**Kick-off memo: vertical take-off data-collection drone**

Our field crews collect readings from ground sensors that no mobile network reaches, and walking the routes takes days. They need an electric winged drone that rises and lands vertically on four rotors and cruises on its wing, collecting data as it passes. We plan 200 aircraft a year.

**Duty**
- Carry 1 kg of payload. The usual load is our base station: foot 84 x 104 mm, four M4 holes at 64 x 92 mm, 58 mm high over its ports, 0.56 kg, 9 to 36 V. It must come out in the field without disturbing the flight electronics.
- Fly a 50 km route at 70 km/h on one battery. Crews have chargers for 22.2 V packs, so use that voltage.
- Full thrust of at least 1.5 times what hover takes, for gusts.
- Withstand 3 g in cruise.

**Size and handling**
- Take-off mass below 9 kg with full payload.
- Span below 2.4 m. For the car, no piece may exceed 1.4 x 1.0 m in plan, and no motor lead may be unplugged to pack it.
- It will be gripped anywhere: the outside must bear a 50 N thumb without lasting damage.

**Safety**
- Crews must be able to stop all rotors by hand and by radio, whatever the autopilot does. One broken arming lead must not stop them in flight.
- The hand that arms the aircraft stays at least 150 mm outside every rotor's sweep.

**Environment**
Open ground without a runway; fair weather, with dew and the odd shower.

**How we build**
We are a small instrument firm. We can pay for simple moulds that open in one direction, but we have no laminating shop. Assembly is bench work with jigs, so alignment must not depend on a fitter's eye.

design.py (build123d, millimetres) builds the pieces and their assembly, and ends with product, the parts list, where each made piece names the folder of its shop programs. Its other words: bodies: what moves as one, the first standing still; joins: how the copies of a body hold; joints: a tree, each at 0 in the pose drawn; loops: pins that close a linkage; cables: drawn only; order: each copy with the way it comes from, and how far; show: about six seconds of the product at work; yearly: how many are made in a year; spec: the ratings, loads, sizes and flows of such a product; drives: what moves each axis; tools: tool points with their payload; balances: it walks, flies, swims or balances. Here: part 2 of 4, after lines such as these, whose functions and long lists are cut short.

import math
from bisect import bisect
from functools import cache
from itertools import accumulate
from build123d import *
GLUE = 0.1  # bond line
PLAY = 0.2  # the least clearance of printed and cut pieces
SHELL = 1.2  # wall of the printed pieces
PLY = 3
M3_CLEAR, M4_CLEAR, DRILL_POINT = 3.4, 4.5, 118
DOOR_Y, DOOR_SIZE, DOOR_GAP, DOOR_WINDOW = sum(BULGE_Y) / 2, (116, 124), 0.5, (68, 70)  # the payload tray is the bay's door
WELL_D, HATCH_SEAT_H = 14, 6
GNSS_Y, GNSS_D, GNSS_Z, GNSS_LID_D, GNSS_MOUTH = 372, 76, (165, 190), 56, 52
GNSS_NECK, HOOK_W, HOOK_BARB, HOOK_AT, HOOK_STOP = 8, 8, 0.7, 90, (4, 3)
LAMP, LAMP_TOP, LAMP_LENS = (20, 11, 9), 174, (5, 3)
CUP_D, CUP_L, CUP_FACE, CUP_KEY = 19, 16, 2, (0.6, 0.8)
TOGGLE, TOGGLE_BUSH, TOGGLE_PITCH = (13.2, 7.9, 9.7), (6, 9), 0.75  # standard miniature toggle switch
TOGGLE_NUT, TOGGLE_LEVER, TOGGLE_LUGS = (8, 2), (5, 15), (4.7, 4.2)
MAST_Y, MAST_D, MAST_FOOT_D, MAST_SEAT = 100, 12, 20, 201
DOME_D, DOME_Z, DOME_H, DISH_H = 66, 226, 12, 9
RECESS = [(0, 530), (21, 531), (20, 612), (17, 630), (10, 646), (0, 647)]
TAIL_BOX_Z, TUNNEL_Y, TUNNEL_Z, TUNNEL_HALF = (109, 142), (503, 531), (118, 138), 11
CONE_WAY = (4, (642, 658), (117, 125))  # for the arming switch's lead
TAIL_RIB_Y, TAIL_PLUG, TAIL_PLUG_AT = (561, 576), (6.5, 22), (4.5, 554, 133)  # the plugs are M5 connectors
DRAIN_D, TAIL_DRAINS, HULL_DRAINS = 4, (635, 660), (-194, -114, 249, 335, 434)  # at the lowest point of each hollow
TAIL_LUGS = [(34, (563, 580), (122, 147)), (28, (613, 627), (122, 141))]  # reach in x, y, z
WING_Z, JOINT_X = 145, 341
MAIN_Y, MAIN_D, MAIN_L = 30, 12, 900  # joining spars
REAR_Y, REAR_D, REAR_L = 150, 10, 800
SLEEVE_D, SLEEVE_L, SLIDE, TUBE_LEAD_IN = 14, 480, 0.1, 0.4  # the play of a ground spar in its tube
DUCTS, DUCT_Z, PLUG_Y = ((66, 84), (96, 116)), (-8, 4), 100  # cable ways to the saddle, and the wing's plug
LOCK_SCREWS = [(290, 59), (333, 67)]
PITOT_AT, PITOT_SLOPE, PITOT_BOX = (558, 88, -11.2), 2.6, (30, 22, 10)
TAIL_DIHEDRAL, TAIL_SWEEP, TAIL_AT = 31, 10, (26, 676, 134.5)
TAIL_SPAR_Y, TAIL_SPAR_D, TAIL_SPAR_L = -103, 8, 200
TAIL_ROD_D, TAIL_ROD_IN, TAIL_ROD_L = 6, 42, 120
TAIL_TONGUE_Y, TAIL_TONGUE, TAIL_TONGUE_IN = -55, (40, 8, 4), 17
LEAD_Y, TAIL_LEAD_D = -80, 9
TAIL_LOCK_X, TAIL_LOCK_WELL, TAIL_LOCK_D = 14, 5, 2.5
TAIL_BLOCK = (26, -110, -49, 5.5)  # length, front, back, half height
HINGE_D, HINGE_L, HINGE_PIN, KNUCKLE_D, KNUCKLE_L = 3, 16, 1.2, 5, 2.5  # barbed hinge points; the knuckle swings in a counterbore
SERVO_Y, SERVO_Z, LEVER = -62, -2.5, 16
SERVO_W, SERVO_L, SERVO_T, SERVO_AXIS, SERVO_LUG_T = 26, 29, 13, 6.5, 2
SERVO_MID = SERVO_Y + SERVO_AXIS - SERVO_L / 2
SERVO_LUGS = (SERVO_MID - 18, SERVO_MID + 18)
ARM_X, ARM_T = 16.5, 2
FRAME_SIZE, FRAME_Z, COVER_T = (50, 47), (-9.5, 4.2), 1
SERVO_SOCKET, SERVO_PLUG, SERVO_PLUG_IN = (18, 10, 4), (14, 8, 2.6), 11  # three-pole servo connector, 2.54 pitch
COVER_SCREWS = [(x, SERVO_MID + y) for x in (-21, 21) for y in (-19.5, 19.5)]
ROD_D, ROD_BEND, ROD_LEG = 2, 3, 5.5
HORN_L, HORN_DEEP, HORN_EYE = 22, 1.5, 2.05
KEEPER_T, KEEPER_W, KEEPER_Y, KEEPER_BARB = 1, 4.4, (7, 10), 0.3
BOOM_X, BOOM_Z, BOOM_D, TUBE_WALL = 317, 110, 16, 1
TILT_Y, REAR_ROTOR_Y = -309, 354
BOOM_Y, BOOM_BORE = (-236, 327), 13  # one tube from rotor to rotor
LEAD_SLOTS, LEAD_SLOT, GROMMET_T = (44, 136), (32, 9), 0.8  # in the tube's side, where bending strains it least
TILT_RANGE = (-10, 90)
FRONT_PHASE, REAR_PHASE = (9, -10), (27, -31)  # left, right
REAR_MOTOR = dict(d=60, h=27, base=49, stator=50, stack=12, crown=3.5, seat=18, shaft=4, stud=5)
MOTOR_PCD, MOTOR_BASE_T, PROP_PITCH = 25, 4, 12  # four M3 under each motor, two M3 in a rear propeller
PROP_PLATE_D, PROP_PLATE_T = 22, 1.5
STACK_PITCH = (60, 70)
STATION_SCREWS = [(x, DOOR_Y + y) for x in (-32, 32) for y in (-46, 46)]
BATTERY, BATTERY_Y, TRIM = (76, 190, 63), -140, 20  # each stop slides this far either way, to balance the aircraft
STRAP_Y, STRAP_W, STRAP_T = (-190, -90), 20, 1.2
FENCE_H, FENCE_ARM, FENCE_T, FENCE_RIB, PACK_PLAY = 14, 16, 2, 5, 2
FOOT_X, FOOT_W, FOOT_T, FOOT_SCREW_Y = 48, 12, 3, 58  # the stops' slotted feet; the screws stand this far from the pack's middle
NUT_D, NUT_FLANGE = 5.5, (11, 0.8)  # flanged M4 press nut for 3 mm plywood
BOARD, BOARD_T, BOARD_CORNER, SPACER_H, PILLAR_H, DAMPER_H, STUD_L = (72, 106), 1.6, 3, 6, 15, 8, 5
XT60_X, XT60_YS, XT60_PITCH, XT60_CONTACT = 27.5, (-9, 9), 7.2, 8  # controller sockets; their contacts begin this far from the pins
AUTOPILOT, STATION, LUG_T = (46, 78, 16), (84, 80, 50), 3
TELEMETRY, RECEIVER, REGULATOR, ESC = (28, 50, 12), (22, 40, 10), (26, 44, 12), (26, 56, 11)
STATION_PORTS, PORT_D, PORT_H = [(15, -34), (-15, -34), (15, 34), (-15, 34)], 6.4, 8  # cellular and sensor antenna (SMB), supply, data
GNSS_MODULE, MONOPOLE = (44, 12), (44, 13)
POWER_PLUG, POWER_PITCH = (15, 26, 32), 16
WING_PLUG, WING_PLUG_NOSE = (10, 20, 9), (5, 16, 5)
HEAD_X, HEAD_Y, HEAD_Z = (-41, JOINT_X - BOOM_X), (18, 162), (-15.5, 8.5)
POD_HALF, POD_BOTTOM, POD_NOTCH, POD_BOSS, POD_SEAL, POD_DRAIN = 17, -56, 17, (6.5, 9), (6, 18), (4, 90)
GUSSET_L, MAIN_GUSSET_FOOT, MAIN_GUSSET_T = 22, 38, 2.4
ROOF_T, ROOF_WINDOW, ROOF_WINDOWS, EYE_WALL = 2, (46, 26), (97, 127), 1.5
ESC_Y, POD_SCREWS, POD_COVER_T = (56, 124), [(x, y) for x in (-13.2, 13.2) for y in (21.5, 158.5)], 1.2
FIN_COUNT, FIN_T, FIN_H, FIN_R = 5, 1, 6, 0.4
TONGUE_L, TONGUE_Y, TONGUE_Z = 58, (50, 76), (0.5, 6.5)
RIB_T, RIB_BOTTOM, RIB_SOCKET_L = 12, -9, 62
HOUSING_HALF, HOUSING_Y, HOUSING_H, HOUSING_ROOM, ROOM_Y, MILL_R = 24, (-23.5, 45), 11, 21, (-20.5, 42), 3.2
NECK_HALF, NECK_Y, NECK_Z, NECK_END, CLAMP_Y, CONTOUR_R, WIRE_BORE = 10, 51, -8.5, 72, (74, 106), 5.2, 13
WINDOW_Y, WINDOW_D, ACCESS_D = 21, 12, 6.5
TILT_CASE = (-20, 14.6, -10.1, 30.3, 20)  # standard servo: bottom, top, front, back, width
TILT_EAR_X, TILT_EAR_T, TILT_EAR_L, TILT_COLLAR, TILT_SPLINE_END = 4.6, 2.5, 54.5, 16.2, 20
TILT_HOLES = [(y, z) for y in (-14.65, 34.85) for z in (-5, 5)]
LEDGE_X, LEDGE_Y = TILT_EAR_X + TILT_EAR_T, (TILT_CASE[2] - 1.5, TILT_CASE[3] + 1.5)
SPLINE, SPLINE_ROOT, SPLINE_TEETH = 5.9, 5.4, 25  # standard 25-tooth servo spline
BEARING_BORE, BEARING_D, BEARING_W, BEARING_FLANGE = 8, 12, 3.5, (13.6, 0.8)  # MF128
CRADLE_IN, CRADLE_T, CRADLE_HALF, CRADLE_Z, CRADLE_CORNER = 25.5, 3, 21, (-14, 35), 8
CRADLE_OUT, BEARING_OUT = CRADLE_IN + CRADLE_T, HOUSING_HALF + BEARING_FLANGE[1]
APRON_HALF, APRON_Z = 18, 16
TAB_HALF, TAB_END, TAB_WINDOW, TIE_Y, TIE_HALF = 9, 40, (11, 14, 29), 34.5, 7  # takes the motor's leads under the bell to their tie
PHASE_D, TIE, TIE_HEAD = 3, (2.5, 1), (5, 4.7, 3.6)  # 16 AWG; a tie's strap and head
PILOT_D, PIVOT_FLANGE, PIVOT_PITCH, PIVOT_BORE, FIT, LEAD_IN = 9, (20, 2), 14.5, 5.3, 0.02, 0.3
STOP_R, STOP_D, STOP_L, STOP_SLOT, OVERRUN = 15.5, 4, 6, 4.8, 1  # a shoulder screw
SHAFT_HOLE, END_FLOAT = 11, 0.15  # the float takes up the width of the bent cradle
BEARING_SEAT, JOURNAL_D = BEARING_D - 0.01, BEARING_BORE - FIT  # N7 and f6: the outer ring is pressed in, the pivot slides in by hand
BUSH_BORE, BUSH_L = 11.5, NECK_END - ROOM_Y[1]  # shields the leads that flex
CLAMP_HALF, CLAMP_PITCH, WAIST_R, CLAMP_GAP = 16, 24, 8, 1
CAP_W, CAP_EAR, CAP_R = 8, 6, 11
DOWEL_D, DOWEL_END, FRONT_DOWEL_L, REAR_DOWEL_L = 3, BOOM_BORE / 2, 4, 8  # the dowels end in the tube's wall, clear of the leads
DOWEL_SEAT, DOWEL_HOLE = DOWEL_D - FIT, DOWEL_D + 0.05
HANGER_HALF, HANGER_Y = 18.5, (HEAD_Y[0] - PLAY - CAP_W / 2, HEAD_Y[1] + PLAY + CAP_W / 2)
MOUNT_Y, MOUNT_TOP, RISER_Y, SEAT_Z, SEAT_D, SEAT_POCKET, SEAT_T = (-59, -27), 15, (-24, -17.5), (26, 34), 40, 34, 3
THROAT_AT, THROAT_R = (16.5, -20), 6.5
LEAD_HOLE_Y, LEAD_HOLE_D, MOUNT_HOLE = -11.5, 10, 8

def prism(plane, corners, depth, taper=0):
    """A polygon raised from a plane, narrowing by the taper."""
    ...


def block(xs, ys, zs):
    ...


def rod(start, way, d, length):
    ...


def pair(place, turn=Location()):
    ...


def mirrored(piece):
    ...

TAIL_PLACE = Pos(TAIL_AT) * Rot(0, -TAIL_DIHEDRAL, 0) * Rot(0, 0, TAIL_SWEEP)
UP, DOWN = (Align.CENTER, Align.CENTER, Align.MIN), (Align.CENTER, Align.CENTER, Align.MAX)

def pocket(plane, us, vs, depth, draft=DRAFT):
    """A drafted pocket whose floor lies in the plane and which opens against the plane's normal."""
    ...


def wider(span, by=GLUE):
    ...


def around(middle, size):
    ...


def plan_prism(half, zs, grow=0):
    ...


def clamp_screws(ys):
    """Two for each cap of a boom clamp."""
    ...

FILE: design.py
def horn_outline():
    with BuildSketch() as outline:
        with BuildLine():
            Polyline((2.5, HORN_DEEP), (2.5, -7), (-3.5, -LEVER + 1), (-3.5, -LEVER - 3.5), (4, -LEVER - 3.5), (HORN_L, -4), (HORN_L, HORN_DEEP), close=True)
        make_face()
        fillet(outline.vertices().group_by(Axis.Y)[0], 2.5)
    return outline.sketch


def make_horn():
    with BuildPart() as horn:
        extrude(horn_outline(), amount=ARM_T, dir=(0, 0, 1))
        with Locations((0, -LEVER)):
            Hole(HORN_EYE / 2)  # drilled to the pushrod's size
    return horn.part


def make_servo_cover():
    with BuildPart() as cover:
        with BuildSketch():
            with Locations((0, SERVO_MID)):
                RectangleRounded(FRAME_SIZE[0] - 0.4, FRAME_SIZE[1] - 0.4, 2)
            with Locations((ARM_X - 1, SERVO_Y - 1)):  # the arm swings here; the notch is open, so the cover slides off past the linkage
                RectangleRounded(FRAME_SIZE[0] / 2, 17, 1, align=(Align.MIN, Align.CENTER), mode=Mode.SUBTRACT)
            with Locations(*COVER_SCREWS):
                Circle(1.2, mode=Mode.SUBTRACT)
        extrude(amount=COVER_T)
    return cover.part


def make_propeller_plate():
    with BuildPart() as plate:
        with BuildSketch():
            Circle(PROP_PLATE_D / 2)
            Circle(REAR_MOTOR["shaft"] / 2 + PLAY, mode=Mode.SUBTRACT)
            with GridLocations(PROP_PITCH, 0, 2, 1):
                Circle(M3_CLEAR / 2, mode=Mode.SUBTRACT)
        extrude(amount=PROP_PLATE_T)
    return plate.part


def make_power_board():
    with BuildPart() as board:
        with BuildSketch():
            RectangleRounded(*BOARD, BOARD_CORNER)
            with GridLocations(*STACK_PITCH, 2, 2):
                Circle(1.6, mode=Mode.SUBTRACT)
            with Locations(*((way * XT60_X, y) for way in (1, -1) for y in XT60_YS)), GridLocations(0, XT60_PITCH, 1, 2):
                Circle(1.35, mode=Mode.SUBTRACT)
        extrude(amount=BOARD_T)
    return board.part


# Printed pieces

def hanger_hood(y, way):
    """On the pod's end wall, which it faces along way: it holds a hanger above and hooks under its ears."""
    mouth, wall, (low, high) = y - way * CAP_W / 2, y + way * (CAP_W / 2 + PLAY), wider((CLAMP_GAP / 2, CLAMP_GAP / 2 + CAP_EAR))
    with BuildPart() as hood:
        for grow, end, mode in ((SHELL, wall + way * SHELL, Mode.ADD), (0, wall, Mode.SUBTRACT)):
            add(block(around(0, 2 * (HANGER_HALF + GLUE + grow)), (mouth, end), (low - 2 * grow, high + grow)), mode=mode)
            add(rod((0, mouth, 0), (0, way, 0), 2 * (CAP_R + GLUE + grow), abs(end - mouth)), mode=mode)
        add(block(around(0, 2 * (CLAMP_HALF + PLAY)), (mouth, wall), (-2 * CAP_R, CLAMP_GAP)), mode=Mode.SUBTRACT)  # room for the cap
    return hood.part


@cache
def make_left_saddle():
    """Hangs the boom on both spars and houses two motor controllers; the tube goes in from below."""
    drop, pod, inside, (front, back) = BOOM_Z - WING_Z, around(0, 2 * POD_HALF), wider(HEAD_Y, -SHELL), HEAD_Y
    with BuildPart() as saddle:
        add(block(HEAD_X, HEAD_Y, HEAD_Z))
        add(block(wider(HEAD_X, -SHELL), inside, wider(HEAD_Z, -SHELL)), mode=Mode.SUBTRACT)
        add(block(pod, HEAD_Y, (POD_BOTTOM, HEAD_Z[0])))
        for ys in ((front, front + GUSSET_L), (back - GUSSET_L, back)):
            add(block(pod, ys, HEAD_Z))  # the pod's walls run up to the spar eyes
        add(block(wider(pod, -SHELL), inside, (POD_BOTTOM, HEAD_Z[1] - SHELL)), mode=Mode.SUBTRACT)
        gusset = [(front, HEAD_Z[0]), (front + MAIN_GUSSET_FOOT, HEAD_Z[0]), (front + GUSSET_L, HEAD_Z[1]), (front, HEAD_Z[1])]
        for x in (POD_HALF - SHELL, SHELL - POD_HALF - MAIN_GUSSET_T):
            add(prism(Plane.YZ.offset(x), gusset, MAIN_GUSSET_T))  # the main spar's eye alone could hold the boom
        add(block(HEAD_X, wider(TONGUE_Y, 2), (HEAD_Z[1] - ROOF_T, HEAD_Z[1])))  # the wing's tongue is screwed to this
        for y in ROOF_WINDOWS:
            add(block(around(sum(HEAD_X) / 2 - 4, ROOF_WINDOW[0]), around(y, ROOF_WINDOW[1]), (HEAD_Z[1] - ROOF_T, HEAD_Z[1])), mode=Mode.SUBTRACT)
        for y, d in ((MAIN_Y, MAIN_D), (REAR_Y, REAR_D)):
            add(rod((HEAD_X[0], y, 0), (1, 0, 0), d + 2 * EYE_WALL, HEAD_X[1] - HEAD_X[0]))  # spar eyes
            with Locations(Plane.YZ.offset(HEAD_X[0]).location * Pos(y, 0) * Rot(180, 0, 0)):
                CounterSinkHole((d + PLAY) / 2, d / 2 + 0.5)
        add(block((HEAD_X[1] - WING_PLUG[0], HEAD_X[1]), around(PLUG_Y, WING_PLUG[1] + 3), around(0, WING_PLUG[2] + 3)))
        add(block((HEAD_X[1] - WING_PLUG[0], HEAD_X[1]), around(PLUG_Y, WING_PLUG[1] + PLAY), around(0, WING_PLUG[2] + PLAY)), mode=Mode.SUBTRACT)
        for ys in DUCTS:
            add(block((HEAD_X[0], HEAD_X[0] + SHELL), ys, DUCT_Z), mode=Mode.SUBTRACT)
        add(block((HEAD_X[1] - SHELL, HEAD_X[1]), wider(TONGUE_Y, 2 * PLAY), (TONGUE_Z[0] - 3 * PLAY, TONGUE_Z[1])), mode=Mode.SUBTRACT)
        for y, way in zip(HANGER_Y, (1, -1)):
            add(Pos(0, 0, drop) * hanger_hood(y, way))
        add(rod((0, front, drop), (0, 1, 0), POD_NOTCH, back - front), mode=Mode.SUBTRACT)
        add(block(around(0, POD_NOTCH), HEAD_Y, (POD_BOTTOM, drop)), mode=Mode.SUBTRACT)  # the tube's way in
        for (x, y), d in zip(LOCK_SCREWS, (M4_CLEAR, M3_CLEAR)):
            add(rod((x - BOOM_X, y, HEAD_Z[1]), (0, 0, -1), d, ROOF_T), mode=Mode.SUBTRACT)
        for x, y in POD_SCREWS:
            add(block(around(x, POD_BOSS[0]), around(y, POD_BOSS[0]), (POD_BOTTOM, POD_BOTTOM + POD_BOSS[1])))
            add(rod((x, y, POD_BOTTOM), (0, 0, 1), 1.7, 7), mode=Mode.SUBTRACT)
    return saddle.part


def make_right_saddle():
    return mirrored(make_left_saddle())


@cache
def make_left_root_rib():
    """Root of the outer wing: sleeve eye, rear spar socket, plug and locking tongue."""
    with BuildPart() as rib:
        with BuildSketch(Plane.XY.offset(TONGUE_Z[0])) as tongue:
            with Locations((-TONGUE_L / 2, sum(TONGUE_Y) / 2)):
                Rectangle(TONGUE_L, TONGUE_Y[1] - TONGUE_Y[0])
            chamfer(tongue.vertices().group_by(Axis.X)[0], 2)
            with Locations((sum(x for x, y in LOCK_SCREWS) / 2 - JOINT_X, sum(TONGUE_Y) / 2)):
                RectangleRounded(28, 17, 3, mode=Mode.SUBTRACT)
        extrude(amount=TONGUE_Z[1] - TONGUE_Z[0])
        chamfer(rib.edges().filter_by(Axis.Y).group_by(Axis.X)[0], 0.8)
        add(block((0, RIB_T), HEAD_Y, (RIB_BOTTOM, HEAD_Z[1])))
        for ys in ((MAIN_Y + 10, PLUG_Y - 12), (PLUG_Y + 12, REAR_Y - 8)):
            add(block((2, RIB_T), ys, (RIB_BOTTOM + SHELL, HEAD_Z[1] - SHELL)), mode=Mode.SUBTRACT)
        add(rod((0, REAR_Y, 0), (1, 0, 0), REAR_D + 2 * (PLAY + SHELL), RIB_SOCKET_L))
        add(block((0, RIB_T), around(PLUG_Y, WING_PLUG[1] + PLAY), around(0, WING_PLUG[2] + PLAY)), mode=Mode.SUBTRACT)
        for y, d in ((MAIN_Y, SLEEVE_D + PLAY), (REAR_Y, REAR_D + 2 * PLAY)):
            with Locations(Plane(origin=(0, y, 0), z_dir=(-1, 0, 0))):
                CounterSinkHole(d / 2, d / 2 + 0.4)
        for (x, y), d in zip(LOCK_SCREWS, (5, 4)):  # heat-set inserts M4 and M3
            add(rod((x - JOINT_X, y, TONGUE_Z[0]), (0, 0, 1), d, TONGUE_Z[1] - TONGUE_Z[0]), mode=Mode.SUBTRACT)
    return rib.part


def make_right_root_rib():
    return mirrored(make_left_root_rib())


def make_tail_box():
    """Lines the recess and holds the rods of both tail panels."""
    low, high = TAIL_BOX_Z
    with BuildPart() as box:
        add(plan_prism(RECESS, TAIL_BOX_Z, SHELL))
        for x, ys, zs in TAIL_LUGS:
            add(block((-x, x), ys, zs))
        add(plan_prism(RECESS, (low + SHELL, high + 10)), mode=Mode.SUBTRACT)
        reach, valley = RECESS[1][0] + 0.5, TAIL_LUGS[0][2][0] + 3
        crest = valley + reach * math.tan(math.radians(TAIL_DIHEDRAL))
        rib = [(-reach, crest - 13), (0, valley - 13), (reach, crest - 13), (reach, crest), (0, valley), (-reach, crest)]
        add(prism(Plane.XZ.offset(-TAIL_RIB_Y[1]), rib, TAIL_RIB_Y[1] - TAIL_RIB_Y[0]))  # cross rib
        (plug_x, plug_y, plug_z), (plug_d, plug_l) = TAIL_PLUG_AT, TAIL_PLUG
        add(block((-reach, reach), (plug_y - 18, plug_y - 10), (plug_z - 5, plug_z)))  # shelf with two seats for the M5 plugs
        for way in (1, -1):
            add(rod((way * plug_x, plug_y, plug_z), (0, -1, 0), plug_d + GLUE, plug_l), mode=Mode.SUBTRACT)
        add(rod((0, TAIL_DRAINS[0], low), (0, 0, 1), DRAIN_D, SHELL), mode=Mode.SUBTRACT)
        add(block(around(0, 2 * CONE_WAY[0]), *CONE_WAY[1:]), mode=Mode.SUBTRACT)
        add(block(around(0, 2 * TUNNEL_HALF - 2), around(TUNNEL_Y[1], 10), wider(TUNNEL_Z, -1)), mode=Mode.SUBTRACT)
        for place in pair(TAIL_PLACE):
            way = 1 if place.position.X > 0 else -1
            add(place * rod((0, TAIL_SPAR_Y, 0), (-way, 0, 0), TAIL_ROD_D + PLAY, TAIL_ROD_IN), mode=Mode.SUBTRACT)
            add(place * block((0, -way * TAIL_TONGUE_IN), around(TAIL_TONGUE_Y, TAIL_TONGUE[1] + PLAY), around(0, TAIL_TONGUE[2] + PLAY)), mode=Mode.SUBTRACT)
            add(place * block((0, -28 * way), around(LEAD_Y, TAIL_LEAD_D), (-6, 6)), mode=Mode.SUBTRACT)
    return box.part


def make_tail_block():
    """Root of a tail panel."""
    length, front, back, half = TAIL_BLOCK
    with BuildPart() as root:
        add(block((0, length), (front, back), (-half, half)))
        add(block((0, length), around(LEAD_Y, 28), (-half + SHELL, half - SHELL)), mode=Mode.SUBTRACT)
        wide, high = (size + 2 * PLAY for size in TAIL_TONGUE[1:])
        add(block((0, length), around(TAIL_TONGUE_Y, wide), around(0, high)), mode=Mode.SUBTRACT)
        add(pocket(Plane.YZ.offset(0.5), around(TAIL_TONGUE_Y, wide), around(0, high), 0.5, 45), mode=Mode.SUBTRACT)  # lead-in
        with Locations(Plane(origin=(0, TAIL_SPAR_Y, 0), z_dir=(-1, 0, 0))):
            CounterSinkHole((TAIL_SPAR_D + PLAY) / 2, (TAIL_SPAR_D + PLAY) / 2 + 0.4)
        with Locations((TAIL_LOCK_X, TAIL_TONGUE_Y, 0)):
            Hole((TAIL_LOCK_D + PLAY) / 2)  # the screw passes both walls, from whichever side is up
    return root.part


def make_servo_frame():
    """Bonded into the foam; takes a wing servo either way round."""
    low, high = FRAME_Z
    seat = SERVO_Z + SERVO_LUG_T / 2
    with BuildPart() as frame:
        with BuildSketch(Plane.XY.offset(low)):
            with Locations((0, SERVO_MID)):
                RectangleRounded(*FRAME_SIZE, 2)
                Rectangle(FRAME_SIZE[0] - 2 * SHELL, FRAME_SIZE[1] - 2 * SHELL, mode=Mode.SUBTRACT)
            with Locations(*COVER_SCREWS):
                RectangleRounded(6.5, 6.5, 1.5)
                Circle(0.85, mode=Mode.SUBTRACT)
        extrude(amount=high - low)
        add(block(wider(around(0, FRAME_SIZE[0]), -SHELL), wider(around(SERVO_MID, FRAME_SIZE[1]), -SHELL), (seat, high)), mode=Mode.SUBTRACT)
        with BuildSketch(Plane.XY.offset(seat)):
            for y in SERVO_LUGS:
                with Locations((0, y + math.copysign(1, y - SERVO_MID))):
                    Rectangle(10, 8)
                with Locations((0, y)):
                    Circle(0.85, mode=Mode.SUBTRACT)
        extrude(amount=high - seat)
        add(block(around(0, FRAME_SIZE[0]), around(LEAD_Y, SERVO_SOCKET[1] + PLAY), around(SERVO_Z, SERVO_SOCKET[2] + PLAY)), mode=Mode.SUBTRACT)  # for the servo's socket
    return frame.part


def make_battery_stop():
    """Round one end of the pack; two screws clamp its slotted feet on the tray."""
    wide, end, screw = BATTERY[0] + 2 * PACK_PLAY, FENCE_ARM + PACK_PLAY, FOOT_SCREW_Y - BATTERY[1] / 2 + FENCE_ARM
    with BuildPart() as stop:
        with BuildSketch():
            RectangleRounded(wide + 2 * FENCE_T, 2 * (end + FENCE_T), FENCE_T)
            Rectangle(wide, 2 * end, mode=Mode.SUBTRACT)
        extrude(amount=FENCE_H)
        chamfer(stop.faces().sort_by(Axis.Z)[-1].inner_wires()[0].edges(), 1)
        split(bisect_by=Plane.XZ, keep=Keep.BOTTOM)
        with BuildSketch():
            with Locations((0, end + FENCE_T + FENCE_RIB)):  # a flange joins the feet and stiffens the end wall
                RectangleRounded(2 * FOOT_X + FOOT_W / 2, 2 * FENCE_ARM, FOOT_W, align=(Align.CENTER, Align.MAX))
            Rectangle(wide, 2 * end, mode=Mode.SUBTRACT)
            with Locations((-FOOT_X, screw), (FOOT_X, screw)):
                SlotCenterToCenter(2 * TRIM, FOOT_W, rotation=90)
                SlotCenterToCenter(2 * TRIM, M4_CLEAR, rotation=90, mode=Mode.SUBTRACT)
        extrude(amount=FOOT_T)
    return stop.part


def make_hatch_seat():
    """Bonded in a screw well; the screw's head bears on it."""
    with BuildPart() as seat:
        Cylinder(WELL_D / 2 - GLUE / 2, HATCH_SEAT_H, align=UP)
        chamfer(seat.edges().filter_by(GeomType.CIRCLE), 0.5)
        Hole(M4_CLEAR / 2)
    return seat.part


def turned(outline):
    """A solid of revolution about z from its corners (radius, z)."""
    with BuildPart() as solid:
        with BuildSketch(Plane.XZ):
            with BuildLine():
                Polyline(*outline, close=True)
            make_face()
        revolve(axis=Axis.Z)
    return solid.part


def make_switch_cup():
    """Bonded in the tail cone; its face is z = 0, and a key in the hole stops the switch turning."""
    r, hole = CUP_D / 2 - GLUE / 2, TOGGLE_BUSH[0] / 2 + PLAY / 2
    with BuildPart() as cup:
        add(turned([(hole, 0), (r - 1, 0), (r, -1), (r, 0.4 - CUP_L), (r - 0.4, -CUP_L), (r - SHELL, -CUP_L), (r - SHELL, -CUP_FACE), (hole, -CUP_FACE)]))
        add(block((hole - CUP_KEY[0], hole + 1), around(0, CUP_KEY[1]), (-CUP_FACE, 0)))
    return cup.part


def make_receiver_housing():
    r, mouth, high = GNSS_D / 2, GNSS_MOUTH / 2, GNSS_Z[1] - GNSS_Z[0]
    ledge = high - GNSS_NECK
    with BuildPart() as housing:
        add(turned([(0, 0), (r, 0), (r, high - 3), (r - 3, high), (mouth + 0.5, high), (mouth, high - 0.5), (mouth, ledge), (mouth + 2.5, ledge), (mouth + 2.5, high - 2),
                    (r - 3.5, high - 2), (r - SHELL, high - 4), (r - SHELL, SHELL), (0, SHELL)]))
        with Locations((0, 0, high)), PolarLocations(mouth - 1, 3, HOOK_AT + 60):
            Box(4, HOOK_W + 1.5, GNSS_NECK, align=DOWN, mode=Mode.SUBTRACT)  # a sixth of a turn frees the lid's hooks here
        with Locations((0, 0, ledge)), PolarLocations(mouth + 1.2, 3, HOOK_AT + 12):
            Cylinder(1, 2, align=DOWN)  # detents
        with Locations((0, 0, high - 1)), PolarLocations(0, 3, HOOK_AT), Locations((mouth + 0.2, -(HOOK_W + HOOK_STOP[1]) / 2 - 2 * PLAY)):
            Box(*HOOK_STOP, GNSS_NECK + 3, align=DOWN)  # the hooks end against these walls
        add(rod((0, -GNSS_MODULE[0] / 2 + 4, 0), (0, 0, 1), 10, SHELL), mode=Mode.SUBTRACT)  # lead hole
    return housing.part


def make_receiver_lid():
    r, mouth, barb, leg = GNSS_LID_D / 2, GNSS_MOUTH / 2 - PLAY, HOOK_BARB, GNSS_NECK + PLAY
    with BuildPart() as lid:
        add(turned([(mouth - 1, 0), (mouth - 1, -leg - 4), (mouth - 0.1, -leg - 4), (mouth + barb, -leg - 0.6), (mouth + barb, -leg), (mouth, -leg), (mouth, 0)]))
        with PolarLocations(mouth, 3, HOOK_AT):
            Box(HOOK_W, HOOK_W, 4 * GNSS_NECK, mode=Mode.INTERSECT)  # three hooks
        add(turned([(0, 0), (r, 0), (r, 1), (r - 1, 2.5), (0, 2.5)]))
        with Locations((0, 0, 2.5)):
            Box(20, 2.5, 2.4, mode=Mode.SUBTRACT)  # coin slot
    return lid.part


def make_antenna_mast():
    r, stalk, foot, rim = DOME_D / 2, MAST_D / 2, MAST_FOOT_D / 2, DOME_Z - MAST_SEAT
    floor = rim - DISH_H
    with BuildPart() as mast:
        with BuildSketch(Plane.XZ):
            with BuildLine():
                Polyline((r - 9, floor), (stalk + 2, floor), (stalk, floor - 2), (stalk, 4), (foot, 2), (foot, 0), (stalk, 0), (stalk, -14), (stalk - 0.5, -14.5),
                         (stalk - 2, -14.5), (stalk - 2, floor + SHELL), (r - 9, floor + SHELL))
                RadiusArc((r - 9, floor + SHELL), (r - SHELL, rim), -(DISH_H - SHELL))
                Line((r - SHELL, rim), (r, rim))
                RadiusArc((r, rim), (r - 9, floor), DISH_H)
            make_face()
        revolve(axis=Axis.Z)
    return mast.part


def make_antenna_dome():
    r = DOME_D / 2
    with BuildPart() as dome:
        with BuildSketch(Plane.XZ):
            Ellipse(r, DOME_H)
            Ellipse(r - 3, DOME_H - SHELL, mode=Mode.SUBTRACT)
            Rectangle(r, DOME_H, align=Align.MIN, mode=Mode.INTERSECT)
            with Locations((r - 3, -2)):
                Rectangle(1, 2, align=Align.MIN)  # spigot
        revolve(axis=Axis.Z)
    return dome.part


# Metal pieces

def cover_section():
    """A heat-sink profile across the pod; its flat back is z = 0."""
    with BuildSketch() as section:
        Rectangle(2 * POD_HALF, POD_COVER_T, align=(Align.CENTER, Align.MAX))
        with GridLocations((2 * POD_HALF - FIN_T) / (FIN_COUNT - 1), 0, FIN_COUNT, 1):
            Rectangle(FIN_T, POD_COVER_T + FIN_H, align=(Align.CENTER, Align.MAX))
        fillet(section.vertices(), FIN_R)
    return section.sketch


def make_controller_cover():
    """Shuts the pod and cools both controllers; its fins run with the airflow."""
    with BuildPart() as cover:
        extrude(Plane.XZ.offset(-HEAD_Y[0]) * cover_section(), amount=HEAD_Y[1] - HEAD_Y[0], dir=(0, 1, 0))
        with Locations(*POD_SCREWS):
            Hole(1.2)
        with Locations(POD_DRAIN):
            Hole(DRAIN_D / 2)
    return cover.part


def rounded_outline(half):
    """A plan outline from its left corners (x, y, radius)."""
    corners = [*half, *((-x, y, r) for x, y, r in half[::-1])]
    return rounded_polygon(corners)


def rounded_polygon(corners):
    with BuildSketch() as outline:
        Polygon(*((x, y) for x, y, r in corners), align=None)
        for x, y, r in corners:
            if r:
                fillet(outline.vertices().sort_by_distance((x, y, 0))[0], r)
    return outline.sketch


def waist(ys):
    """The two hollows between a boom clamp's caps."""
    with BuildSketch() as hollows:
        with Locations((0, sum(ys) / 2)), GridLocations(2 * (NECK_HALF + WAIST_R), 0, 2, 1):
            Circle(WAIST_R)
    return hollows.sketch


def housing_outline():
    with BuildSketch() as outline:
        add(rounded_outline([(HOUSING_HALF, HOUSING_Y[0], 3), (HOUSING_HALF, HOUSING_Y[1], 4), (NECK_HALF, NECK_Y, CONTOUR_R),
                             (NECK_HALF, CLAMP_Y[0] - 6, CONTOUR_R), (CLAMP_HALF, CLAMP_Y[0], 2), (CLAMP_HALF, CLAMP_Y[1], 1)]))
        add(waist(CLAMP_Y), mode=Mode.SUBTRACT)
    return outline.sketch


def housing_room():
    (front, back), room = ROOM_Y, HOUSING_ROOM
    return rounded_polygon([(-room, front, MILL_R), (LEDGE_X, front, MILL_R), (LEDGE_X, LEDGE_Y[0], 0), (room, LEDGE_Y[0], MILL_R),
                            (room, LEDGE_Y[1], MILL_R), (LEDGE_X, LEDGE_Y[1], 0), (LEDGE_X, back, MILL_R), (-room, back, MILL_R)])


def clamp_cuts(ys, end, top):
    """From a clamp's mouth to y = end: all below the boom's axis, its half seat, four screw holes and the dowel's."""
    mouth = max(ys, key=lambda y: abs(y - end))
    with BuildPart() as cuts:
        add(block(around(0, 4 * CLAMP_HALF), (mouth, end), (-2 * HOUSING_H, CLAMP_GAP / 2)))
        add(rod((0, mouth, 0), (0, end - mouth, 0), BOOM_D, abs(end - mouth)))
        for x, y in clamp_screws(ys):
            add(rod((x, y, 0), (0, 0, 1), M3_CLEAR, top))
        add(rod((0, sum(ys) / 2, 0), (0, 0, 1), DOWEL_SEAT, top))
    return cuts.part


def make_tilt_housing():
    with BuildPart() as housing:
        extrude(housing_outline(), amount=HOUSING_H, both=True)
        extrude(housing_room(), amount=HOUSING_H, both=True, mode=Mode.SUBTRACT)
        add(block(around(0, 2 * HOUSING_HALF), (HOUSING_Y[1], NECK_END), (-HOUSING_H, NECK_Z)), mode=Mode.SUBTRACT)
        add(clamp_cuts(CLAMP_Y, NECK_END, HOUSING_H), mode=Mode.SUBTRACT)
        add(rod((0, NECK_END, 0), (0, -1, 0), WIRE_BORE, BUSH_L + 1), mode=Mode.SUBTRACT)
        for way in (1, -1):
            with Locations(Plane(origin=(way * HOUSING_HALF, 0, 0), z_dir=(way, 0, 0))):
                CounterSinkHole(BEARING_SEAT / 2, BEARING_D / 2 + LEAD_IN, depth=HOUSING_HALF, counter_sink_angle=90)
            add(rod((0, WINDOW_Y, 0), (way, 0, 0), WINDOW_D, HOUSING_HALF), mode=Mode.SUBTRACT)
        for y, z in TILT_HOLES:
            add(rod((0, y, z), (1, 0, 0), 3, HOUSING_HALF), mode=Mode.SUBTRACT)  # M3 for the servo's ears
            add(rod((0, y, z), (-1, 0, 0), ACCESS_D, HOUSING_HALF), mode=Mode.SUBTRACT)  # the key reaches them through here
        add(rod((0, -STOP_R, 0), (1, 0, 0), 3, HOUSING_HALF), mode=Mode.SUBTRACT)  # M3 for the stop
    return housing.part


def cheek_outline(top, driven):
    """A cheek of the cradle round the tilt axis, up to the height top. The driven one has the stop's slot, the other two holes for the servo's screws."""
    first, last = 180 - TILT_RANGE[1] - OVERRUN, 180 - TILT_RANGE[0] + OVERRUN
    with BuildSketch() as cheek:
        with Locations((0, CRADLE_Z[0])):
            Rectangle(2 * CRADLE_HALF, top - CRADLE_Z[0], align=(Align.CENTER, Align.MIN))
        fillet(cheek.vertices().group_by(Axis.Y)[0], CRADLE_CORNER)
        if driven:
            with BuildLine(mode=Mode.PRIVATE):
                path = CenterArc((0, 0), STOP_R, first, last - first)
            SlotArc(path, STOP_SLOT, mode=Mode.SUBTRACT)
        else:
            with Locations(*TILT_HOLES[:2]):
                Circle(ACCESS_D / 2, mode=Mode.SUBTRACT)
    return cheek.sketch


def lead_tab():
    with BuildSketch() as tab:
        Rectangle(2 * TAB_HALF, TAB_END, align=(Align.CENTER, Align.MIN))
        fillet(tab.vertices().group_by(Axis.Y)[-1], 1.5)
        with Locations((0, TIE_Y)), GridLocations(2 * (TIE_HALF + 2), 0, 2, 1):
            Rectangle(4, TIE[0] + 1, mode=Mode.SUBTRACT)  # the tie lies in these notches
    return tab.sketch


def web_holes():
    wide, front, back = TAB_WINDOW
    with BuildSketch() as holes:
        add(motor_holes(SHAFT_HOLE))
        with Locations((0, (front + back) / 2)):
            RectangleRounded(wide, back - front, 1.5)
    return holes.sketch


def motor_holes(centre):
    with BuildSketch() as holes:
        Circle(centre / 2)
        with PolarLocations(MOTOR_PCD / 2, 4, 45):
            Circle(M3_CLEAR / 2)
    return holes.sketch

def make_cradle():
    top = CRADLE_Z[1]
    shoulder = top - 2 * CRADLE_T
    with BuildPart() as cradle:
        with BuildSketch(Plane.XZ):
            with Locations((0, top - 20)):
                RectangleRounded(2 * CRADLE_OUT, 40, 2 * CRADLE_T)
                RectangleRounded(2 * CRADLE_IN, 40 - 2 * CRADLE_T, CRADLE_T, mode=Mode.SUBTRACT)
            with Locations((0, shoulder)):
                Rectangle(4 * CRADLE_OUT, 40, align=(Align.CENTER, Align.MAX), mode=Mode.SUBTRACT)
        extrude(amount=CRADLE_HALF, both=True)
        for x in (CRADLE_IN, -CRADLE_OUT):
            extrude(Plane.YZ.offset(x) * cheek_outline(shoulder, x > 0), amount=CRADLE_T, dir=(1, 0, 0))
        with BuildSketch(Plane.YZ):  # the apron
            with Locations((-CRADLE_HALF, shoulder)):
                Circle(2 * CRADLE_T)
                Circle(CRADLE_T, mode=Mode.SUBTRACT)
                Rectangle(2 * CRADLE_T, 2 * CRADLE_T, align=(Align.MAX, Align.MIN), mode=Mode.INTERSECT)
            with Locations((-CRADLE_HALF - CRADLE_T, shoulder)):
                Rectangle(CRADLE_T, shoulder - APRON_Z, align=Align.MAX)
        extrude(amount=APRON_HALF, both=True)
        extrude(Plane.XY.offset(top) * lead_tab(), amount=CRADLE_T, dir=(0, 0, -1))
        extrude(Plane.XY.offset(top) * web_holes(), amount=CRADLE_T, dir=(0, 0, -1), mode=Mode.SUBTRACT)
        for way in (1, -1):
            with Locations(Plane(origin=(way * CRADLE_OUT, 0, 0), z_dir=(way, 0, 0))):
                CounterSinkHole(PILOT_D / 2, PILOT_D / 2 + LEAD_IN, depth=CRADLE_T, counter_sink_angle=90)
        with Locations(Plane.YZ), GridLocations(PIVOT_PITCH, 0, 2, 1):
            Hole(2.5 / 2)  # M2.5
    return cradle.part


def spline_corners():
    return [(d / 2 * math.cos(turn), d / 2 * math.sin(turn)) for k in range(SPLINE_TEETH)
            for d, turn in ((SPLINE, 2 * math.pi * k / SPLINE_TEETH), (SPLINE_ROOT, 2 * math.pi * (k + 0.5) / SPLINE_TEETH))]


def pivot_outline(end):
    """Corners (radius, z) of a pivot whose journal ends at x = end; z = 0 is the cheek's outer face."""
    journal, pilot, flange, tip, shoulder = JOURNAL_D / 2, (PILOT_D - FIT) / 2, PIVOT_FLANGE[0] / 2, end - CRADLE_OUT, BEARING_OUT + END_FLOAT - CRADLE_OUT
    return [(0, tip), (journal - LEAD_IN, tip), (journal, tip + LEAD_IN), (journal, shoulder), (pilot - PLAY, shoulder), (pilot, shoulder + PLAY), (pilot, 0),
            (flange, 0), (flange, PIVOT_FLANGE[1]), (0, PIVOT_FLANGE[1])]


IDLE_END, HUB_END = BEARING_OUT - BEARING_W, TILT_COLLAR + 0.5


def pivot(end):
    with BuildPart() as pin:
        add(turned(pivot_outline(end)))
        with Locations(Pos(0, 0, end - CRADLE_OUT) * Rot(180, 0, 0)):
            CounterSinkHole(PIVOT_BORE / 2, SPLINE / 2 + LEAD_IN, counter_sink_angle=90)
        with GridLocations(PIVOT_PITCH, 0, 2, 1):
            Hole(2.7 / 2)
    return pin.part


def make_idle_pivot():
    return pivot(IDLE_END)


def make_drive_hub():
    """Broached to the standard 25-tooth servo spline, so it pushes on by hand and passes only torque."""
    with BuildPart() as hub:
        add(pivot(HUB_END))
        add(prism(Plane.XY.offset(-20), spline_corners(), 30), mode=Mode.SUBTRACT)
    return hub.part


def mount_outline():
    with BuildSketch() as outline:
        with Locations((0, MOUNT_Y[0])):
            Rectangle(2 * CLAMP_HALF, THROAT_AT[1] - MOUNT_Y[0], align=(Align.CENTER, Align.MIN))
        fillet(outline.vertices().group_by(Axis.Y)[0], 1)
        Rectangle(CLAMP_PITCH, -THROAT_AT[1], align=(Align.CENTER, Align.MAX))
        Circle(SEAT_D / 2)
        with Locations((0, THROAT_AT[1])), GridLocations(2 * THROAT_AT[0], 0, 2, 1):
            Circle(THROAT_R, mode=Mode.SUBTRACT)
        add(waist(MOUNT_Y), mode=Mode.SUBTRACT)
    return outline.sketch


def make_rear_mount():
    with BuildPart() as mount:
        extrude(mount_outline(), amount=SEAT_Z[1])
        add(block(around(0, 60), (RISER_Y[1], 30), (0, SEAT_Z[0])), mode=Mode.SUBTRACT)
        add(block(around(0, 60), (MOUNT_Y[0], RISER_Y[0]), (MOUNT_TOP, SEAT_Z[1])), mode=Mode.SUBTRACT)
        add(rod((0, 0, SEAT_Z[0]), (0, 0, 1), SEAT_POCKET, SEAT_Z[1] - SEAT_Z[0] - SEAT_T), mode=Mode.SUBTRACT)
        extrude(Plane.XY.offset(SEAT_Z[1]) * motor_holes(MOUNT_HOLE), amount=-SEAT_T, mode=Mode.SUBTRACT)
        add(rod((0, LEAD_HOLE_Y, SEAT_Z[1]), (0, 0, -1), LEAD_HOLE_D, SEAT_T), mode=Mode.SUBTRACT)
        add(clamp_cuts(MOUNT_Y, RISER_Y[1], MOUNT_TOP), mode=Mode.SUBTRACT)
    return mount.part


ROD_L = math.hypot(SERVO_Y, SERVO_Z)
ROD_X = ARM_X - ROD_BEND - 0.5


def make_pushrod():
    """Along y, with a leg toward +x at each end."""
    with BuildPart() as wire:
        with BuildLine() as path:
            FilletPolyline((ROD_BEND + ROD_LEG, 0), (0, 0), (0, ROD_L), (ROD_BEND + ROD_LEG, ROD_L), radius=ROD_BEND)
        with BuildSketch(Plane.YZ.offset(ROD_BEND + ROD_LEG)):
            Circle(ROD_D / 2)
        sweep(path=path.line)
    return wire.part


# Bought parts

def ring(outer, bore, length):
    with BuildPart() as tube:
        Cylinder(outer / 2, length, align=UP)
        if bore:
            Hole(bore / 2)
    return tube.part


def spar(outer, bore, length, sleeve=False):
    """A carbon tube or rod with a lead-in at each end: in the bore of a sleeve, else outside."""
    with BuildPart() as tube:
        add(ring(outer, bore, length))
        chamfer(tube.edges().filter_by(GeomType.CIRCLE).group_by(SortBy.RADIUS)[0 if sleeve else -1], TUBE_LEAD_IN)
    return tube.part


def lead_slot(grow):
    """Through the boom's side, toward +x."""
    with BuildPart() as slot:
        with BuildSketch(Plane.YZ):
            SlotOverall(*(size + 2 * grow for size in LEAD_SLOT))
        extrude(amount=BOOM_D)
    return slot.part


def make_boom():
    """The three dowel holes are drilled in one jig, so they set both motors upright."""
    start, length = (0, BOOM_Y[0], 0), BOOM_Y[1] - BOOM_Y[0]
    with BuildPart() as tube:
        add(rod(start, (0, 1, 0), BOOM_D, length))
        chamfer(tube.edges().filter_by(GeomType.CIRCLE), LEAD_IN)
        add(rod(start, (0, 1, 0), BOOM_BORE, length), mode=Mode.SUBTRACT)
        for y in (TILT_Y + sum(CLAMP_Y) / 2, HANGER_Y[0], REAR_ROTOR_Y + sum(MOUNT_Y) / 2):
            add(rod((0, y, 0), (0, 0, 1), DOWEL_HOLE, BOOM_D), mode=Mode.SUBTRACT)
        for y in LEAD_SLOTS:
            add(Pos(0, y, 0) * lead_slot(0), mode=Mode.SUBTRACT)
    return tube.part


def make_grommet():
    """Its channel covers the cut edge of a boom's slot."""
    wall = lambda more: Pos(0, -LEAD_SLOT[0], 0) * ALONG_Y * ring(BOOM_D + 2 * more, BOOM_BORE - 2 * more, 2 * LEAD_SLOT[0])
    with BuildPart() as grommet:
        add(lead_slot(GROMMET_T))
        add(lead_slot(-GROMMET_T), mode=Mode.SUBTRACT)
        add(wall(GROMMET_T), mode=Mode.INTERSECT)
        add(wall(0) - lead_slot(0), mode=Mode.SUBTRACT)
    return grommet.part


def hex_socket(z, flats, depth):
    with BuildPart() as socket:
        with BuildSketch(Plane.XY.offset(z)):
            RegularPolygon(flats / 2, 6, major_radius=False)
        extrude(amount=-depth)
    return socket.part


def shank(d, length):
    return [(0, -length), (0.38 * d, -length), (d / 2, 0.12 * d - length), (d / 2, 0)]


def cap_screw(d, length):
    head, key = {2.5: (4.5, 2), 3: (5.5, 2.5), 4: (7, 3)}[d]
    with BuildPart() as screw:
        add(turned([*shank(d, length), (head / 2, 0), (head / 2, 0.9 * d), (0.45 * head, d), (0, d)]))
        add(hex_socket(d, key, 0.55 * d), mode=Mode.SUBTRACT)
    return screw.part


def button_screw(d, length):
    head, high, key = {2.5: (4.7, 1.4, 1.5), 3: (5.7, 1.65, 2), 4: (7.6, 2.2, 2.5)}[d]
    with BuildPart() as screw:
        add(turned([*shank(d, length), (head / 2, 0), (head / 2, 0.15 * high), (0.42 * head, 0.55 * high), (0.23 * head, high), (0, high)]))
        add(hex_socket(high, key, 0.6 * high), mode=Mode.SUBTRACT)
    return screw.part


def make_tapping_screw():
    with BuildPart() as screw:
        add(turned([(0, -6.5), (0.2, -6.5), (1.1, -4.7), (1.1, 0), (2.1, 0), (2.1, 1), (1.4, 1.8), (0, 1.8)]))
        with Locations((0, 0, 1.8)), PolarLocations(0, 2, angular_range=180):
            Box(2.2, 0.5, 1.8, mode=Mode.SUBTRACT)
    return screw.part


def make_stop_screw():
    """Its shoulder stands on z = 0."""
    r, head, high, neck, thread = STOP_D / 2, 3.5, STOP_L + 3, 1.1, 7
    with BuildPart() as screw:
        add(turned([*shank(3, thread)[:-1], (1.5, -1.5), (neck, -1.5), (neck, 0), (r, 0), (r, STOP_L), (head, STOP_L), (head, high - 0.3), (head - 0.3, high), (0, high)]))
        add(hex_socket(high, 2, 1.5), mode=Mode.SUBTRACT)
    return screw.part


def hexagon(flats, high, bore=0):
    with BuildPart() as nut:
        with BuildSketch():
            RegularPolygon(flats / 2, 6, major_radius=False)
        extrude(amount=high)
        if bore:
            Hole(bore / 2)
    return nut.part


def lock_nut(d, flats, hex_high, high):
    r, bevel = d / 2, 0.08 * flats
    with BuildPart() as nut:
        add(hexagon(flats, hex_high))
        add(turned([(r, 0), (flats / 2, 0), (0.6 * flats, bevel), (0.6 * flats, hex_high - bevel), (flats / 2, hex_high), (r, hex_high)]), mode=Mode.INTERSECT)
        add(turned([(r, hex_high), (0.47 * flats, hex_high), (0.47 * flats, high - bevel), (0.4 * flats, high), (r, high)]))
    return nut.part


def insert(d, length):
    with BuildPart() as bush:
        Cylinder((d + 1) / 2, length, align=DOWN)
        Hole(d / 2)
    return bush.part


def make_press_nut():
    knurl = NUT_D / 2 + 0.04
    return turned([(2, PLY), (2, -NUT_FLANGE[1]), (NUT_FLANGE[0] / 2, -NUT_FLANGE[1]), (NUT_FLANGE[0] / 2, 0), (knurl, 0), (knurl, PLY)])


def standoff(high, stud):
    with BuildPart() as post:
        add(hexagon(5.5, high))
        Cylinder(1.5, stud, align=DOWN)
        with Locations((0, 0, high)):
            Hole(1.5, STUD_L)
    return post.part


def make_damper():
    with BuildPart() as damper:
        Cylinder(4, DAMPER_H, align=UP)
        Cylinder(1.5, STUD_L - 1, align=DOWN)
        with Locations((0, 0, DAMPER_H)):
            Hole(1.5, 4)
    return damper.part


def dowel(length):
    r = DOWEL_D / 2
    return turned([(0, 0), (r - LEAD_IN, 0), (r, LEAD_IN), (r, length - LEAD_IN), (r - LEAD_IN, length), (0, length)])


def make_cable_tie():
    """Round the cradle's tab, whose top is z = 0, and the three leads under it."""
    (wide, thick), half = TIE, 1.5 * PHASE_D
    bundle = [(TIE_HALF, 0), (-TIE_HALF, 0), (-TIE_HALF, -CRADLE_T), (-half, -CRADLE_T - PHASE_D), (half, -CRADLE_T - PHASE_D), (TIE_HALF, -CRADLE_T)]
    with BuildPart() as tie:
        with BuildSketch(Plane.XZ):
            Polygon(*bundle, align=None)
            offset(amount=thick)
            Polygon(*bundle, align=None, mode=Mode.SUBTRACT)
        extrude(amount=wide / 2, both=True)
        Box(*TIE_HEAD, align=UP)
    return tie.part


def make_bearing_outer():
    """The flange's underside lies on z = 0."""
    r, (flange, lip) = BEARING_D / 2, BEARING_FLANGE
    return turned([(4.75, lip), (4.75, lip - BEARING_W), (r, lip - BEARING_W), (r, 0), (flange / 2, 0), (flange / 2, lip)])


def make_bearing_inner():
    lip = BEARING_FLANGE[1]
    return turned([(BEARING_BORE / 2, lip), (BEARING_BORE / 2, lip - BEARING_W), (4.7, lip - BEARING_W), (4.7, lip)])


MOTOR_BEARING = (13, 6, 4)  # outside, bore, width


def tube_height(motor):
    return motor["h"] - motor["crown"] - 1


def motor_base(motor):
    """Four arms and the tube that carries the stator and both bearings."""
    with BuildPart() as base:
        with BuildSketch():
            Circle(motor["base"] / 2)
            with PolarLocations(motor["base"] / 2 + 2, 4):
                Circle(motor["base"] * 0.15, mode=Mode.SUBTRACT)
        extrude(amount=MOTOR_BASE_T)
        Cylinder(motor["stator"] * 0.2, tube_height(motor), align=UP)
        with PolarLocations(MOTOR_PCD / 2, 4, 45):
            Hole(1.5)
        Hole(MOTOR_BEARING[0] / 2)
    return base.part


def motor_windings(motor):
    low, high, r = MOTOR_BASE_T + 1, tube_height(motor) - 0.5, motor["stator"] / 2
    with BuildPart() as stator:
        with Locations((0, 0, (low + high) / 2)):
            Cylinder(r, motor["stack"])
            Cylinder(r - 1.5, high - low)
            Cylinder(0.4 * r, high, mode=Mode.SUBTRACT)
            with PolarLocations(0.85 * r, 12):
                Box(0.6 * r, 0.08 * r, high, mode=Mode.SUBTRACT)  # between the twelve coils
    return stator.part


def motor_bell(motor, screws=()):
    r, top, rim, seat = motor["d"] / 2, motor["h"], motor["h"] - motor["crown"], motor["seat"] / 2
    gap, shaft, stud, low = motor["stator"] / 2 + 0.3, MOTOR_BEARING[1] / 2 - FIT, motor["shaft"] / 2, MOTOR_BASE_T + 0.5
    cone = min(motor["crown"] - 1, 7)
    with BuildPart() as bell:
        add(turned([(0, 0.5), (shaft, 0.5), (shaft, rim), (gap + 2, rim - 0.5), (gap + 2, low), (r, low), (r, rim), (r - 0.5 * cone, rim + 0.6 * cone), (seat, rim + cone),
                    (seat, top), (stud, top), (stud, top + motor["stud"] - 0.5), (stud - 0.5, top + motor["stud"]), (0, top + motor["stud"])]))
        with Locations((0, 0, (low + rim) / 2)), PolarLocations(gap + 1.1, 14):
            Box(2.2, 0.32 * gap, motor["stack"])  # magnets
        with BuildSketch(Plane.XY.offset(rim - 1)):
            with PolarLocations((seat + gap) / 2 + 0.5, 6, 30):
                RectangleRounded(gap - seat - 3, 0.42 * gap, 2)
        extrude(amount=motor["crown"] + 1, mode=Mode.SUBTRACT)  # air windows
        for x in screws:
            with Locations((x, 0, top)):
                Hole(1.5)
    return bell.part


def make_tilt_servo():
    bottom, top, front, back, wide = TILT_CASE
    with BuildPart() as case:
        add(block((bottom, top), (front, back), around(0, wide)))
        fillet(case.edges().filter_by(Axis.X), 1)
        add(block((TILT_EAR_X, LEDGE_X), around((front + back) / 2, TILT_EAR_L), around(0, wide - 1)))
        add(rod((top, 0, 0), (1, 0, 0), 13, TILT_COLLAR - top))
        add(rod((TILT_COLLAR, 0, 0), (-1, 0, 0), SPLINE + 0.1, 6), mode=Mode.SUBTRACT)
        for y, z in TILT_HOLES:
            add(rod((TILT_EAR_X, y, z), (1, 0, 0), M3_CLEAR, TILT_EAR_T), mode=Mode.SUBTRACT)
    return case.part


def make_tilt_output():
    with BuildPart() as shaft:
        Cylinder(SPLINE / 2, 6, align=DOWN)
        add(prism(Plane.XY, spline_corners(), TILT_SPLINE_END - TILT_COLLAR))
    return shaft.part


def make_wing_servo():
    """Lies flat; its output is the x axis."""
    mid, top = SERVO_MID - SERVO_Y, SERVO_W / 2
    with BuildPart() as case:
        add(block(around(0, SERVO_W), around(mid, SERVO_L), around(0, SERVO_T)))
        fillet(case.edges().filter_by(Axis.X), 1)
        with BuildSketch():
            with Locations((0, mid)):
                SlotCenterToCenter(SERVO_LUGS[1] - SERVO_LUGS[0], 6, rotation=90)
                with GridLocations(0, SERVO_LUGS[1] - SERVO_LUGS[0], 1, 2):
                    Circle(1.2, mode=Mode.SUBTRACT)
        extrude(amount=SERVO_LUG_T / 2, both=True)
        add(rod((top, 0, 0), (-1, 0, 0), 4.9, 6), mode=Mode.SUBTRACT)
    return case.part


def make_servo_arm():
    """Output shaft with its arm, which points down."""
    with BuildPart() as arm:
        with BuildSketch(Plane.YZ.offset(ARM_X)):
            Polygon((-3.4, 0), (-2.4, -LEVER), (2.4, -LEVER), (3.4, 0), align=None)
            Circle(3.6)
            with Locations((0, -LEVER)):
                Circle(2.6)
                Circle(HORN_EYE / 2, mode=Mode.SUBTRACT)
        extrude(amount=ARM_T, dir=(1, 0, 0))
        add(rod((ARM_X, 0, 0), (-1, 0, 0), 7.2, 3))
        add(rod((SERVO_W / 2 - 6, 0, 0), (1, 0, 0), 4.8, 7))
    return arm.part


def hinge_point(way):
    """The fixed half (-1) forks round the moving one (1); the pin is the x axis."""
    r, eye = HINGE_D / 2, 1.2
    barbs = [corner for z in (5, 8, 11) for corner in ((r, z), (r - 0.4, z + 1), (r, z + 1))]
    with BuildPart() as half:
        add(Rot(-90 * way, 0, 0) * turned([(0, r + PLAY), (r, r + PLAY), *barbs, (r, HINGE_L - 2), (0.5, HINGE_L), (0, HINGE_L)]))
        add(block(around(0, HINGE_D), (0, way * 2), around(0, eye)))
        add(rod((-r, 0, 0), (1, 0, 0), 2 * eye, HINGE_D))
        if way < 0:
            add(block(around(0, eye + GLUE), (-r, r), (-r, r)), mode=Mode.SUBTRACT)
            add(rod((-r, 0, 0), (1, 0, 0), HINGE_PIN, HINGE_D))
        else:
            for side in (1, -1):
                add(block((side * eye / 2, side * HINGE_D), (-r, r), (-r, r)), mode=Mode.SUBTRACT)
            add(rod((-r, 0, 0), (1, 0, 0), HINGE_PIN + 0.06, HINGE_D), mode=Mode.SUBTRACT)
    return half.part


def make_keeper():
    """In the pushrod's frame: its eye goes over the leg, behind arm or horn, and its jaws snap on the shank."""
    back, jaw = ARM_X + ARM_T + PLAY - ROD_X, -ROD_D / 2 - 0.5
    with BuildPart() as keeper:
        add(block((back, back + KEEPER_T), (-KEEPER_W / 2, KEEPER_Y[1]), around(0, KEEPER_W)))
        add(block((jaw, back), KEEPER_Y, around(0, KEEPER_W)))
        add(rod((back, 0, 0), (1, 0, 0), HORN_EYE, KEEPER_T), mode=Mode.SUBTRACT)
        add(rod((0, 0, 0), (0, 1, 0), HORN_EYE, KEEPER_Y[1]), mode=Mode.SUBTRACT)
        add(block((jaw, back - KEEPER_T), KEEPER_Y, around(0, ROD_D - 2 * KEEPER_BARB)), mode=Mode.SUBTRACT)
    return keeper.part


def module(size, corner=2):
    """A cased or sleeved electronic unit, standing on z = 0."""
    with BuildPart() as case:
        with BuildSketch():
            RectangleRounded(*size[:2], corner)
        extrude(amount=size[2])
        chamfer(case.edges().group_by(Axis.Z)[-1], 0.8)
    return case.part


def make_autopilot():
    with BuildPart() as pilot:
        add(module(AUTOPILOT, 3))
        with BuildSketch():
            with GridLocations(0, STACK_PITCH[1], 1, 2):
                SlotCenterToCenter(STACK_PITCH[0], 8)
            with GridLocations(*STACK_PITCH, 2, 2):
                Circle(M3_CLEAR / 2, mode=Mode.SUBTRACT)
        extrude(amount=LUG_T)
        with Locations((0, 0, AUTOPILOT[2])), GridLocations(14, 10, 3, 4):
            Box(10, 4, 6, mode=Mode.SUBTRACT)  # keyed sockets
    return pilot.part


def make_base_station():
    wide, long, high = STATION
    with BuildPart() as station:
        add(module(STATION, 5))
        with BuildSketch():
            RectangleRounded(wide, long + 24, 5)
            with Locations(*((x, y - DOOR_Y) for x, y in STATION_SCREWS)):
                Circle(M4_CLEAR / 2, mode=Mode.SUBTRACT)
        extrude(amount=LUG_T)
        with Locations((0, 0, high)), GridLocations(8, 0, 9, 1):
            Box(4, long - 26, 10, mode=Mode.SUBTRACT)  # cooling ribs
        with Locations(*((x, y, high) for x, y in STATION_PORTS)):
            Cylinder(PORT_D / 2, PORT_H, align=UP)
    return station.part


def make_telemetry_radio():
    with BuildPart() as radio:
        add(module(TELEMETRY))
        add(rod((0, TELEMETRY[1] / 2, TELEMETRY[2] / 2), (0, 1, 0), 8, 110))  # its dipole
    return radio.part


def make_battery():
    with BuildPart() as pack:
        Box(*BATTERY, align=UP)
        fillet(pack.edges(), 3)
    return pack.part


def make_pod_seal():
    """Foam block on a controller cover, as the boom squeezes it; it shuts the pod's notch against rain and dust."""
    thick, high = POD_SEAL
    with BuildPart() as seal:
        Box(POD_NOTCH, thick, high, align=UP)
        add(rod((0, -thick, BOOM_Z - WING_Z - POD_BOTTOM), (0, 1, 0), BOOM_D, 2 * thick), mode=Mode.SUBTRACT)
    return seal.part


def make_battery_cushion():
    """Foam tape in a battery stop, as the pack squeezes it; it takes up packs that differ by a millimetre."""
    with BuildPart() as cushion:
        add(block(around(0, BATTERY[0] + 2 * PACK_PLAY), (0, FENCE_ARM + PACK_PLAY), (0, FENCE_H - 2)))
        add(block(around(0, BATTERY[0]), (0, FENCE_ARM), (0, FENCE_H)), mode=Mode.SUBTRACT)
    return cushion.part


def make_strap():
    wide, high = BATTERY[0], BATTERY[2] + PLY
    with BuildPart() as strap:
        with BuildSketch(Plane.XZ):
            with Locations((0, high / 2)):
                RectangleRounded(wide + 2 * STRAP_T, high + 2 * STRAP_T, STRAP_T)
                Rectangle(wide, high, mode=Mode.SUBTRACT)
        extrude(amount=STRAP_W / 2, both=True)
    return strap.part


def make_power_socket():
    thick, long, high = POWER_PLUG
    with BuildPart() as socket:
        add(block(around(0, thick), (0, long), (0, high)))
        add(block(around(0, thick - 2), (0, long / 2), (1, high - 1)), mode=Mode.SUBTRACT)
    return socket.part


def make_power_plug():
    thick, long, high = POWER_PLUG
    with BuildPart() as plug:
        add(block(around(0, thick), (-long / 2, 0), (0, high)))
        add(block(around(0, thick - 2), (0, long / 2), (1, high - 1)))
    return plug.part


def wing_connector(way):
    """The socket (-1) lies inboard of the joint, the plug (1) outboard."""
    (long, wide, high), (reach, nose_wide, nose_high) = WING_PLUG, WING_PLUG_NOSE
    play = GLUE if way < 0 else 0
    with BuildPart() as half:
        add(block((0, way * long), around(0, wide), around(0, high)))
        add(block((-reach - play, 0), around(0, nose_wide + play), around(0, nose_high + play)), mode=Mode.SUBTRACT if way < 0 else Mode.ADD)
    return half.part


def tail_connector(way):
    """The socket (-1) lies ahead of the plug (1), whose nut screws into it."""
    d, long = TAIL_PLUG
    with BuildPart() as half:
        add(rod((0, 0, 0), (0, way, 0), d, long))
        add(rod((0, 0, 0), (0, -1, 0), 5, 5), mode=Mode.SUBTRACT if way < 0 else Mode.ADD)
    return half.part


def servo_connector(way):
    """The socket (-1) lies inboard of the bay's wall, x = 0; the plug (1) stands out of it."""
    long, wide, high = SERVO_PLUG
    with BuildPart() as half:
        if way < 0:
            add(block((-SERVO_SOCKET[0], 0), around(0, SERVO_SOCKET[1]), around(0, SERVO_SOCKET[2])))
        add(block((-SERVO_PLUG_IN, long - SERVO_PLUG_IN), around(0, wide), around(0, high)), mode=Mode.SUBTRACT if way < 0 else Mode.ADD)
    return half.part


def make_airspeed_sensor():
    """Its flange lies under the wing's skin, at z = 0."""
    drop, reach = 19, 72
    with BuildPart() as sensor:
        Box(*PITOT_BOX, align=UP)
        Box(PITOT_BOX[0] + 8, PITOT_BOX[1] + 8, 1, align=DOWN)
        with Locations((0, -PITOT_BOX[1] / 2, PITOT_BOX[2] - 3)):
            Box(8, 8, 3, mode=Mode.SUBTRACT)  # keyed socket
        add(rod((0, 0, 0), (0, 0, -1), 5, drop + 2.5))
        add(rod((0, 0, -drop), (0, -1, 0), 4, reach))
        add(rod((0, -reach, -drop), (0, 1, 0), 1.5, 20), mode=Mode.SUBTRACT)
    return sensor.part


def make_arming_switch():
    """The panel's back is z = 0. The lever stands at RUN; pulled out of its lock, it goes down to SAFE, or up against a spring to ARM."""
    (d, bush), (grip, reach), (pitch, lug) = TOGGLE_BUSH, TOGGLE_LEVER, TOGGLE_LUGS
    with BuildPart() as switch:
        Box(*TOGGLE, align=DOWN)
        with Locations((0, 0, -TOGGLE[2])), GridLocations(pitch, 0, 3, 1):
            Box(0.8, 2, lug, align=DOWN)
        Cylinder(d / 2, bush, align=UP)
        add(block((d / 2 - CUP_KEY[0], d), around(0, CUP_KEY[1] + PLAY), (0, bush)), mode=Mode.SUBTRACT)  # keyway
        add(Pos(0, 0, bush) * turned([(0, 0), (1.2, 0), (1.2, 1), (grip / 2, 1), (grip / 2 - 0.5, reach - 4), (grip / 2, reach - 1), (grip / 2 - 1, reach), (0, reach)]))
    return switch.part


def make_warning_lamp():
    with BuildPart() as lamp:
        Box(*LAMP, align=DOWN)
        Cylinder(LAMP_LENS[0] / 2, LAMP_LENS[1], align=UP)
        fillet(lamp.edges().group_by(Axis.Z)[-1], 2)
    return lamp.part


def make_sensor_antenna():
    """An upright radiator between ground disc and top hat: it hears all round, above and below the horizon."""
    (d, high), post = MONOPOLE, 2
    return turned([(0, 0), (d / 2, 0), (d / 2, 1), (post, 1), (post, high - 1), (d / 2 - 2, high - 1), (d / 2 - 2, high), (0, high)])


# Places; a pair is left, then right

SIDES = ("left", "right")
FLIP, ABOUT = Rot(0, 180, 0), Rot(0, 0, 180)
ALONG_X, AGAINST_X, ALONG_Y = Rot(0, 90, 0), Rot(0, -90, 0), Rot(-90, 0, 0)
TAILS = pair(TAIL_PLACE)
SADDLES, ROOTS = pair(Pos(BOOM_X, 0, WING_Z)), pair(Pos(JOINT_X, 0, WING_Z))
TILTS, MOUNTS = pair(Pos(BOOM_X, TILT_Y, BOOM_Z)), pair(Pos(BOOM_X, REAR_ROTOR_Y, BOOM_Z))
FRONT_MOTORS = [place * Pos(0, 0, CRADLE_Z[1]) for place in TILTS]
REAR_MOTORS = [place * Pos(0, 0, SEAT_Z[1]) for place in MOUNTS]
FRONT_ROTORS = [place * Rot(0, 0, phase) for place, phase in zip(FRONT_MOTORS, FRONT_PHASE)]
REAR_ROTORS = [place * Rot(0, 0, phase) for place, phase in zip(REAR_MOTORS, REAR_PHASE)]
PIVOTS = [[place * Plane(origin=(way * CRADLE_OUT, 0, 0), x_dir=(0, 1, 0), z_dir=(way, 0, 0)).location for place in TILTS] for way in (1, -1)]
BEARINGS = [place * turn * Pos(0, 0, HOUSING_HALF) for place in TILTS for turn in (ALONG_X, AGAINST_X)]
MOTOR_SCREWS = list(PolarLocations(MOTOR_PCD / 2, 4, 45))
PROP_SCREWS = (-PROP_PITCH / 2, PROP_PITCH / 2)
SURFACES = [f"{side} {name}" for name in ("aileron", "ruddervator") for side in SIDES]
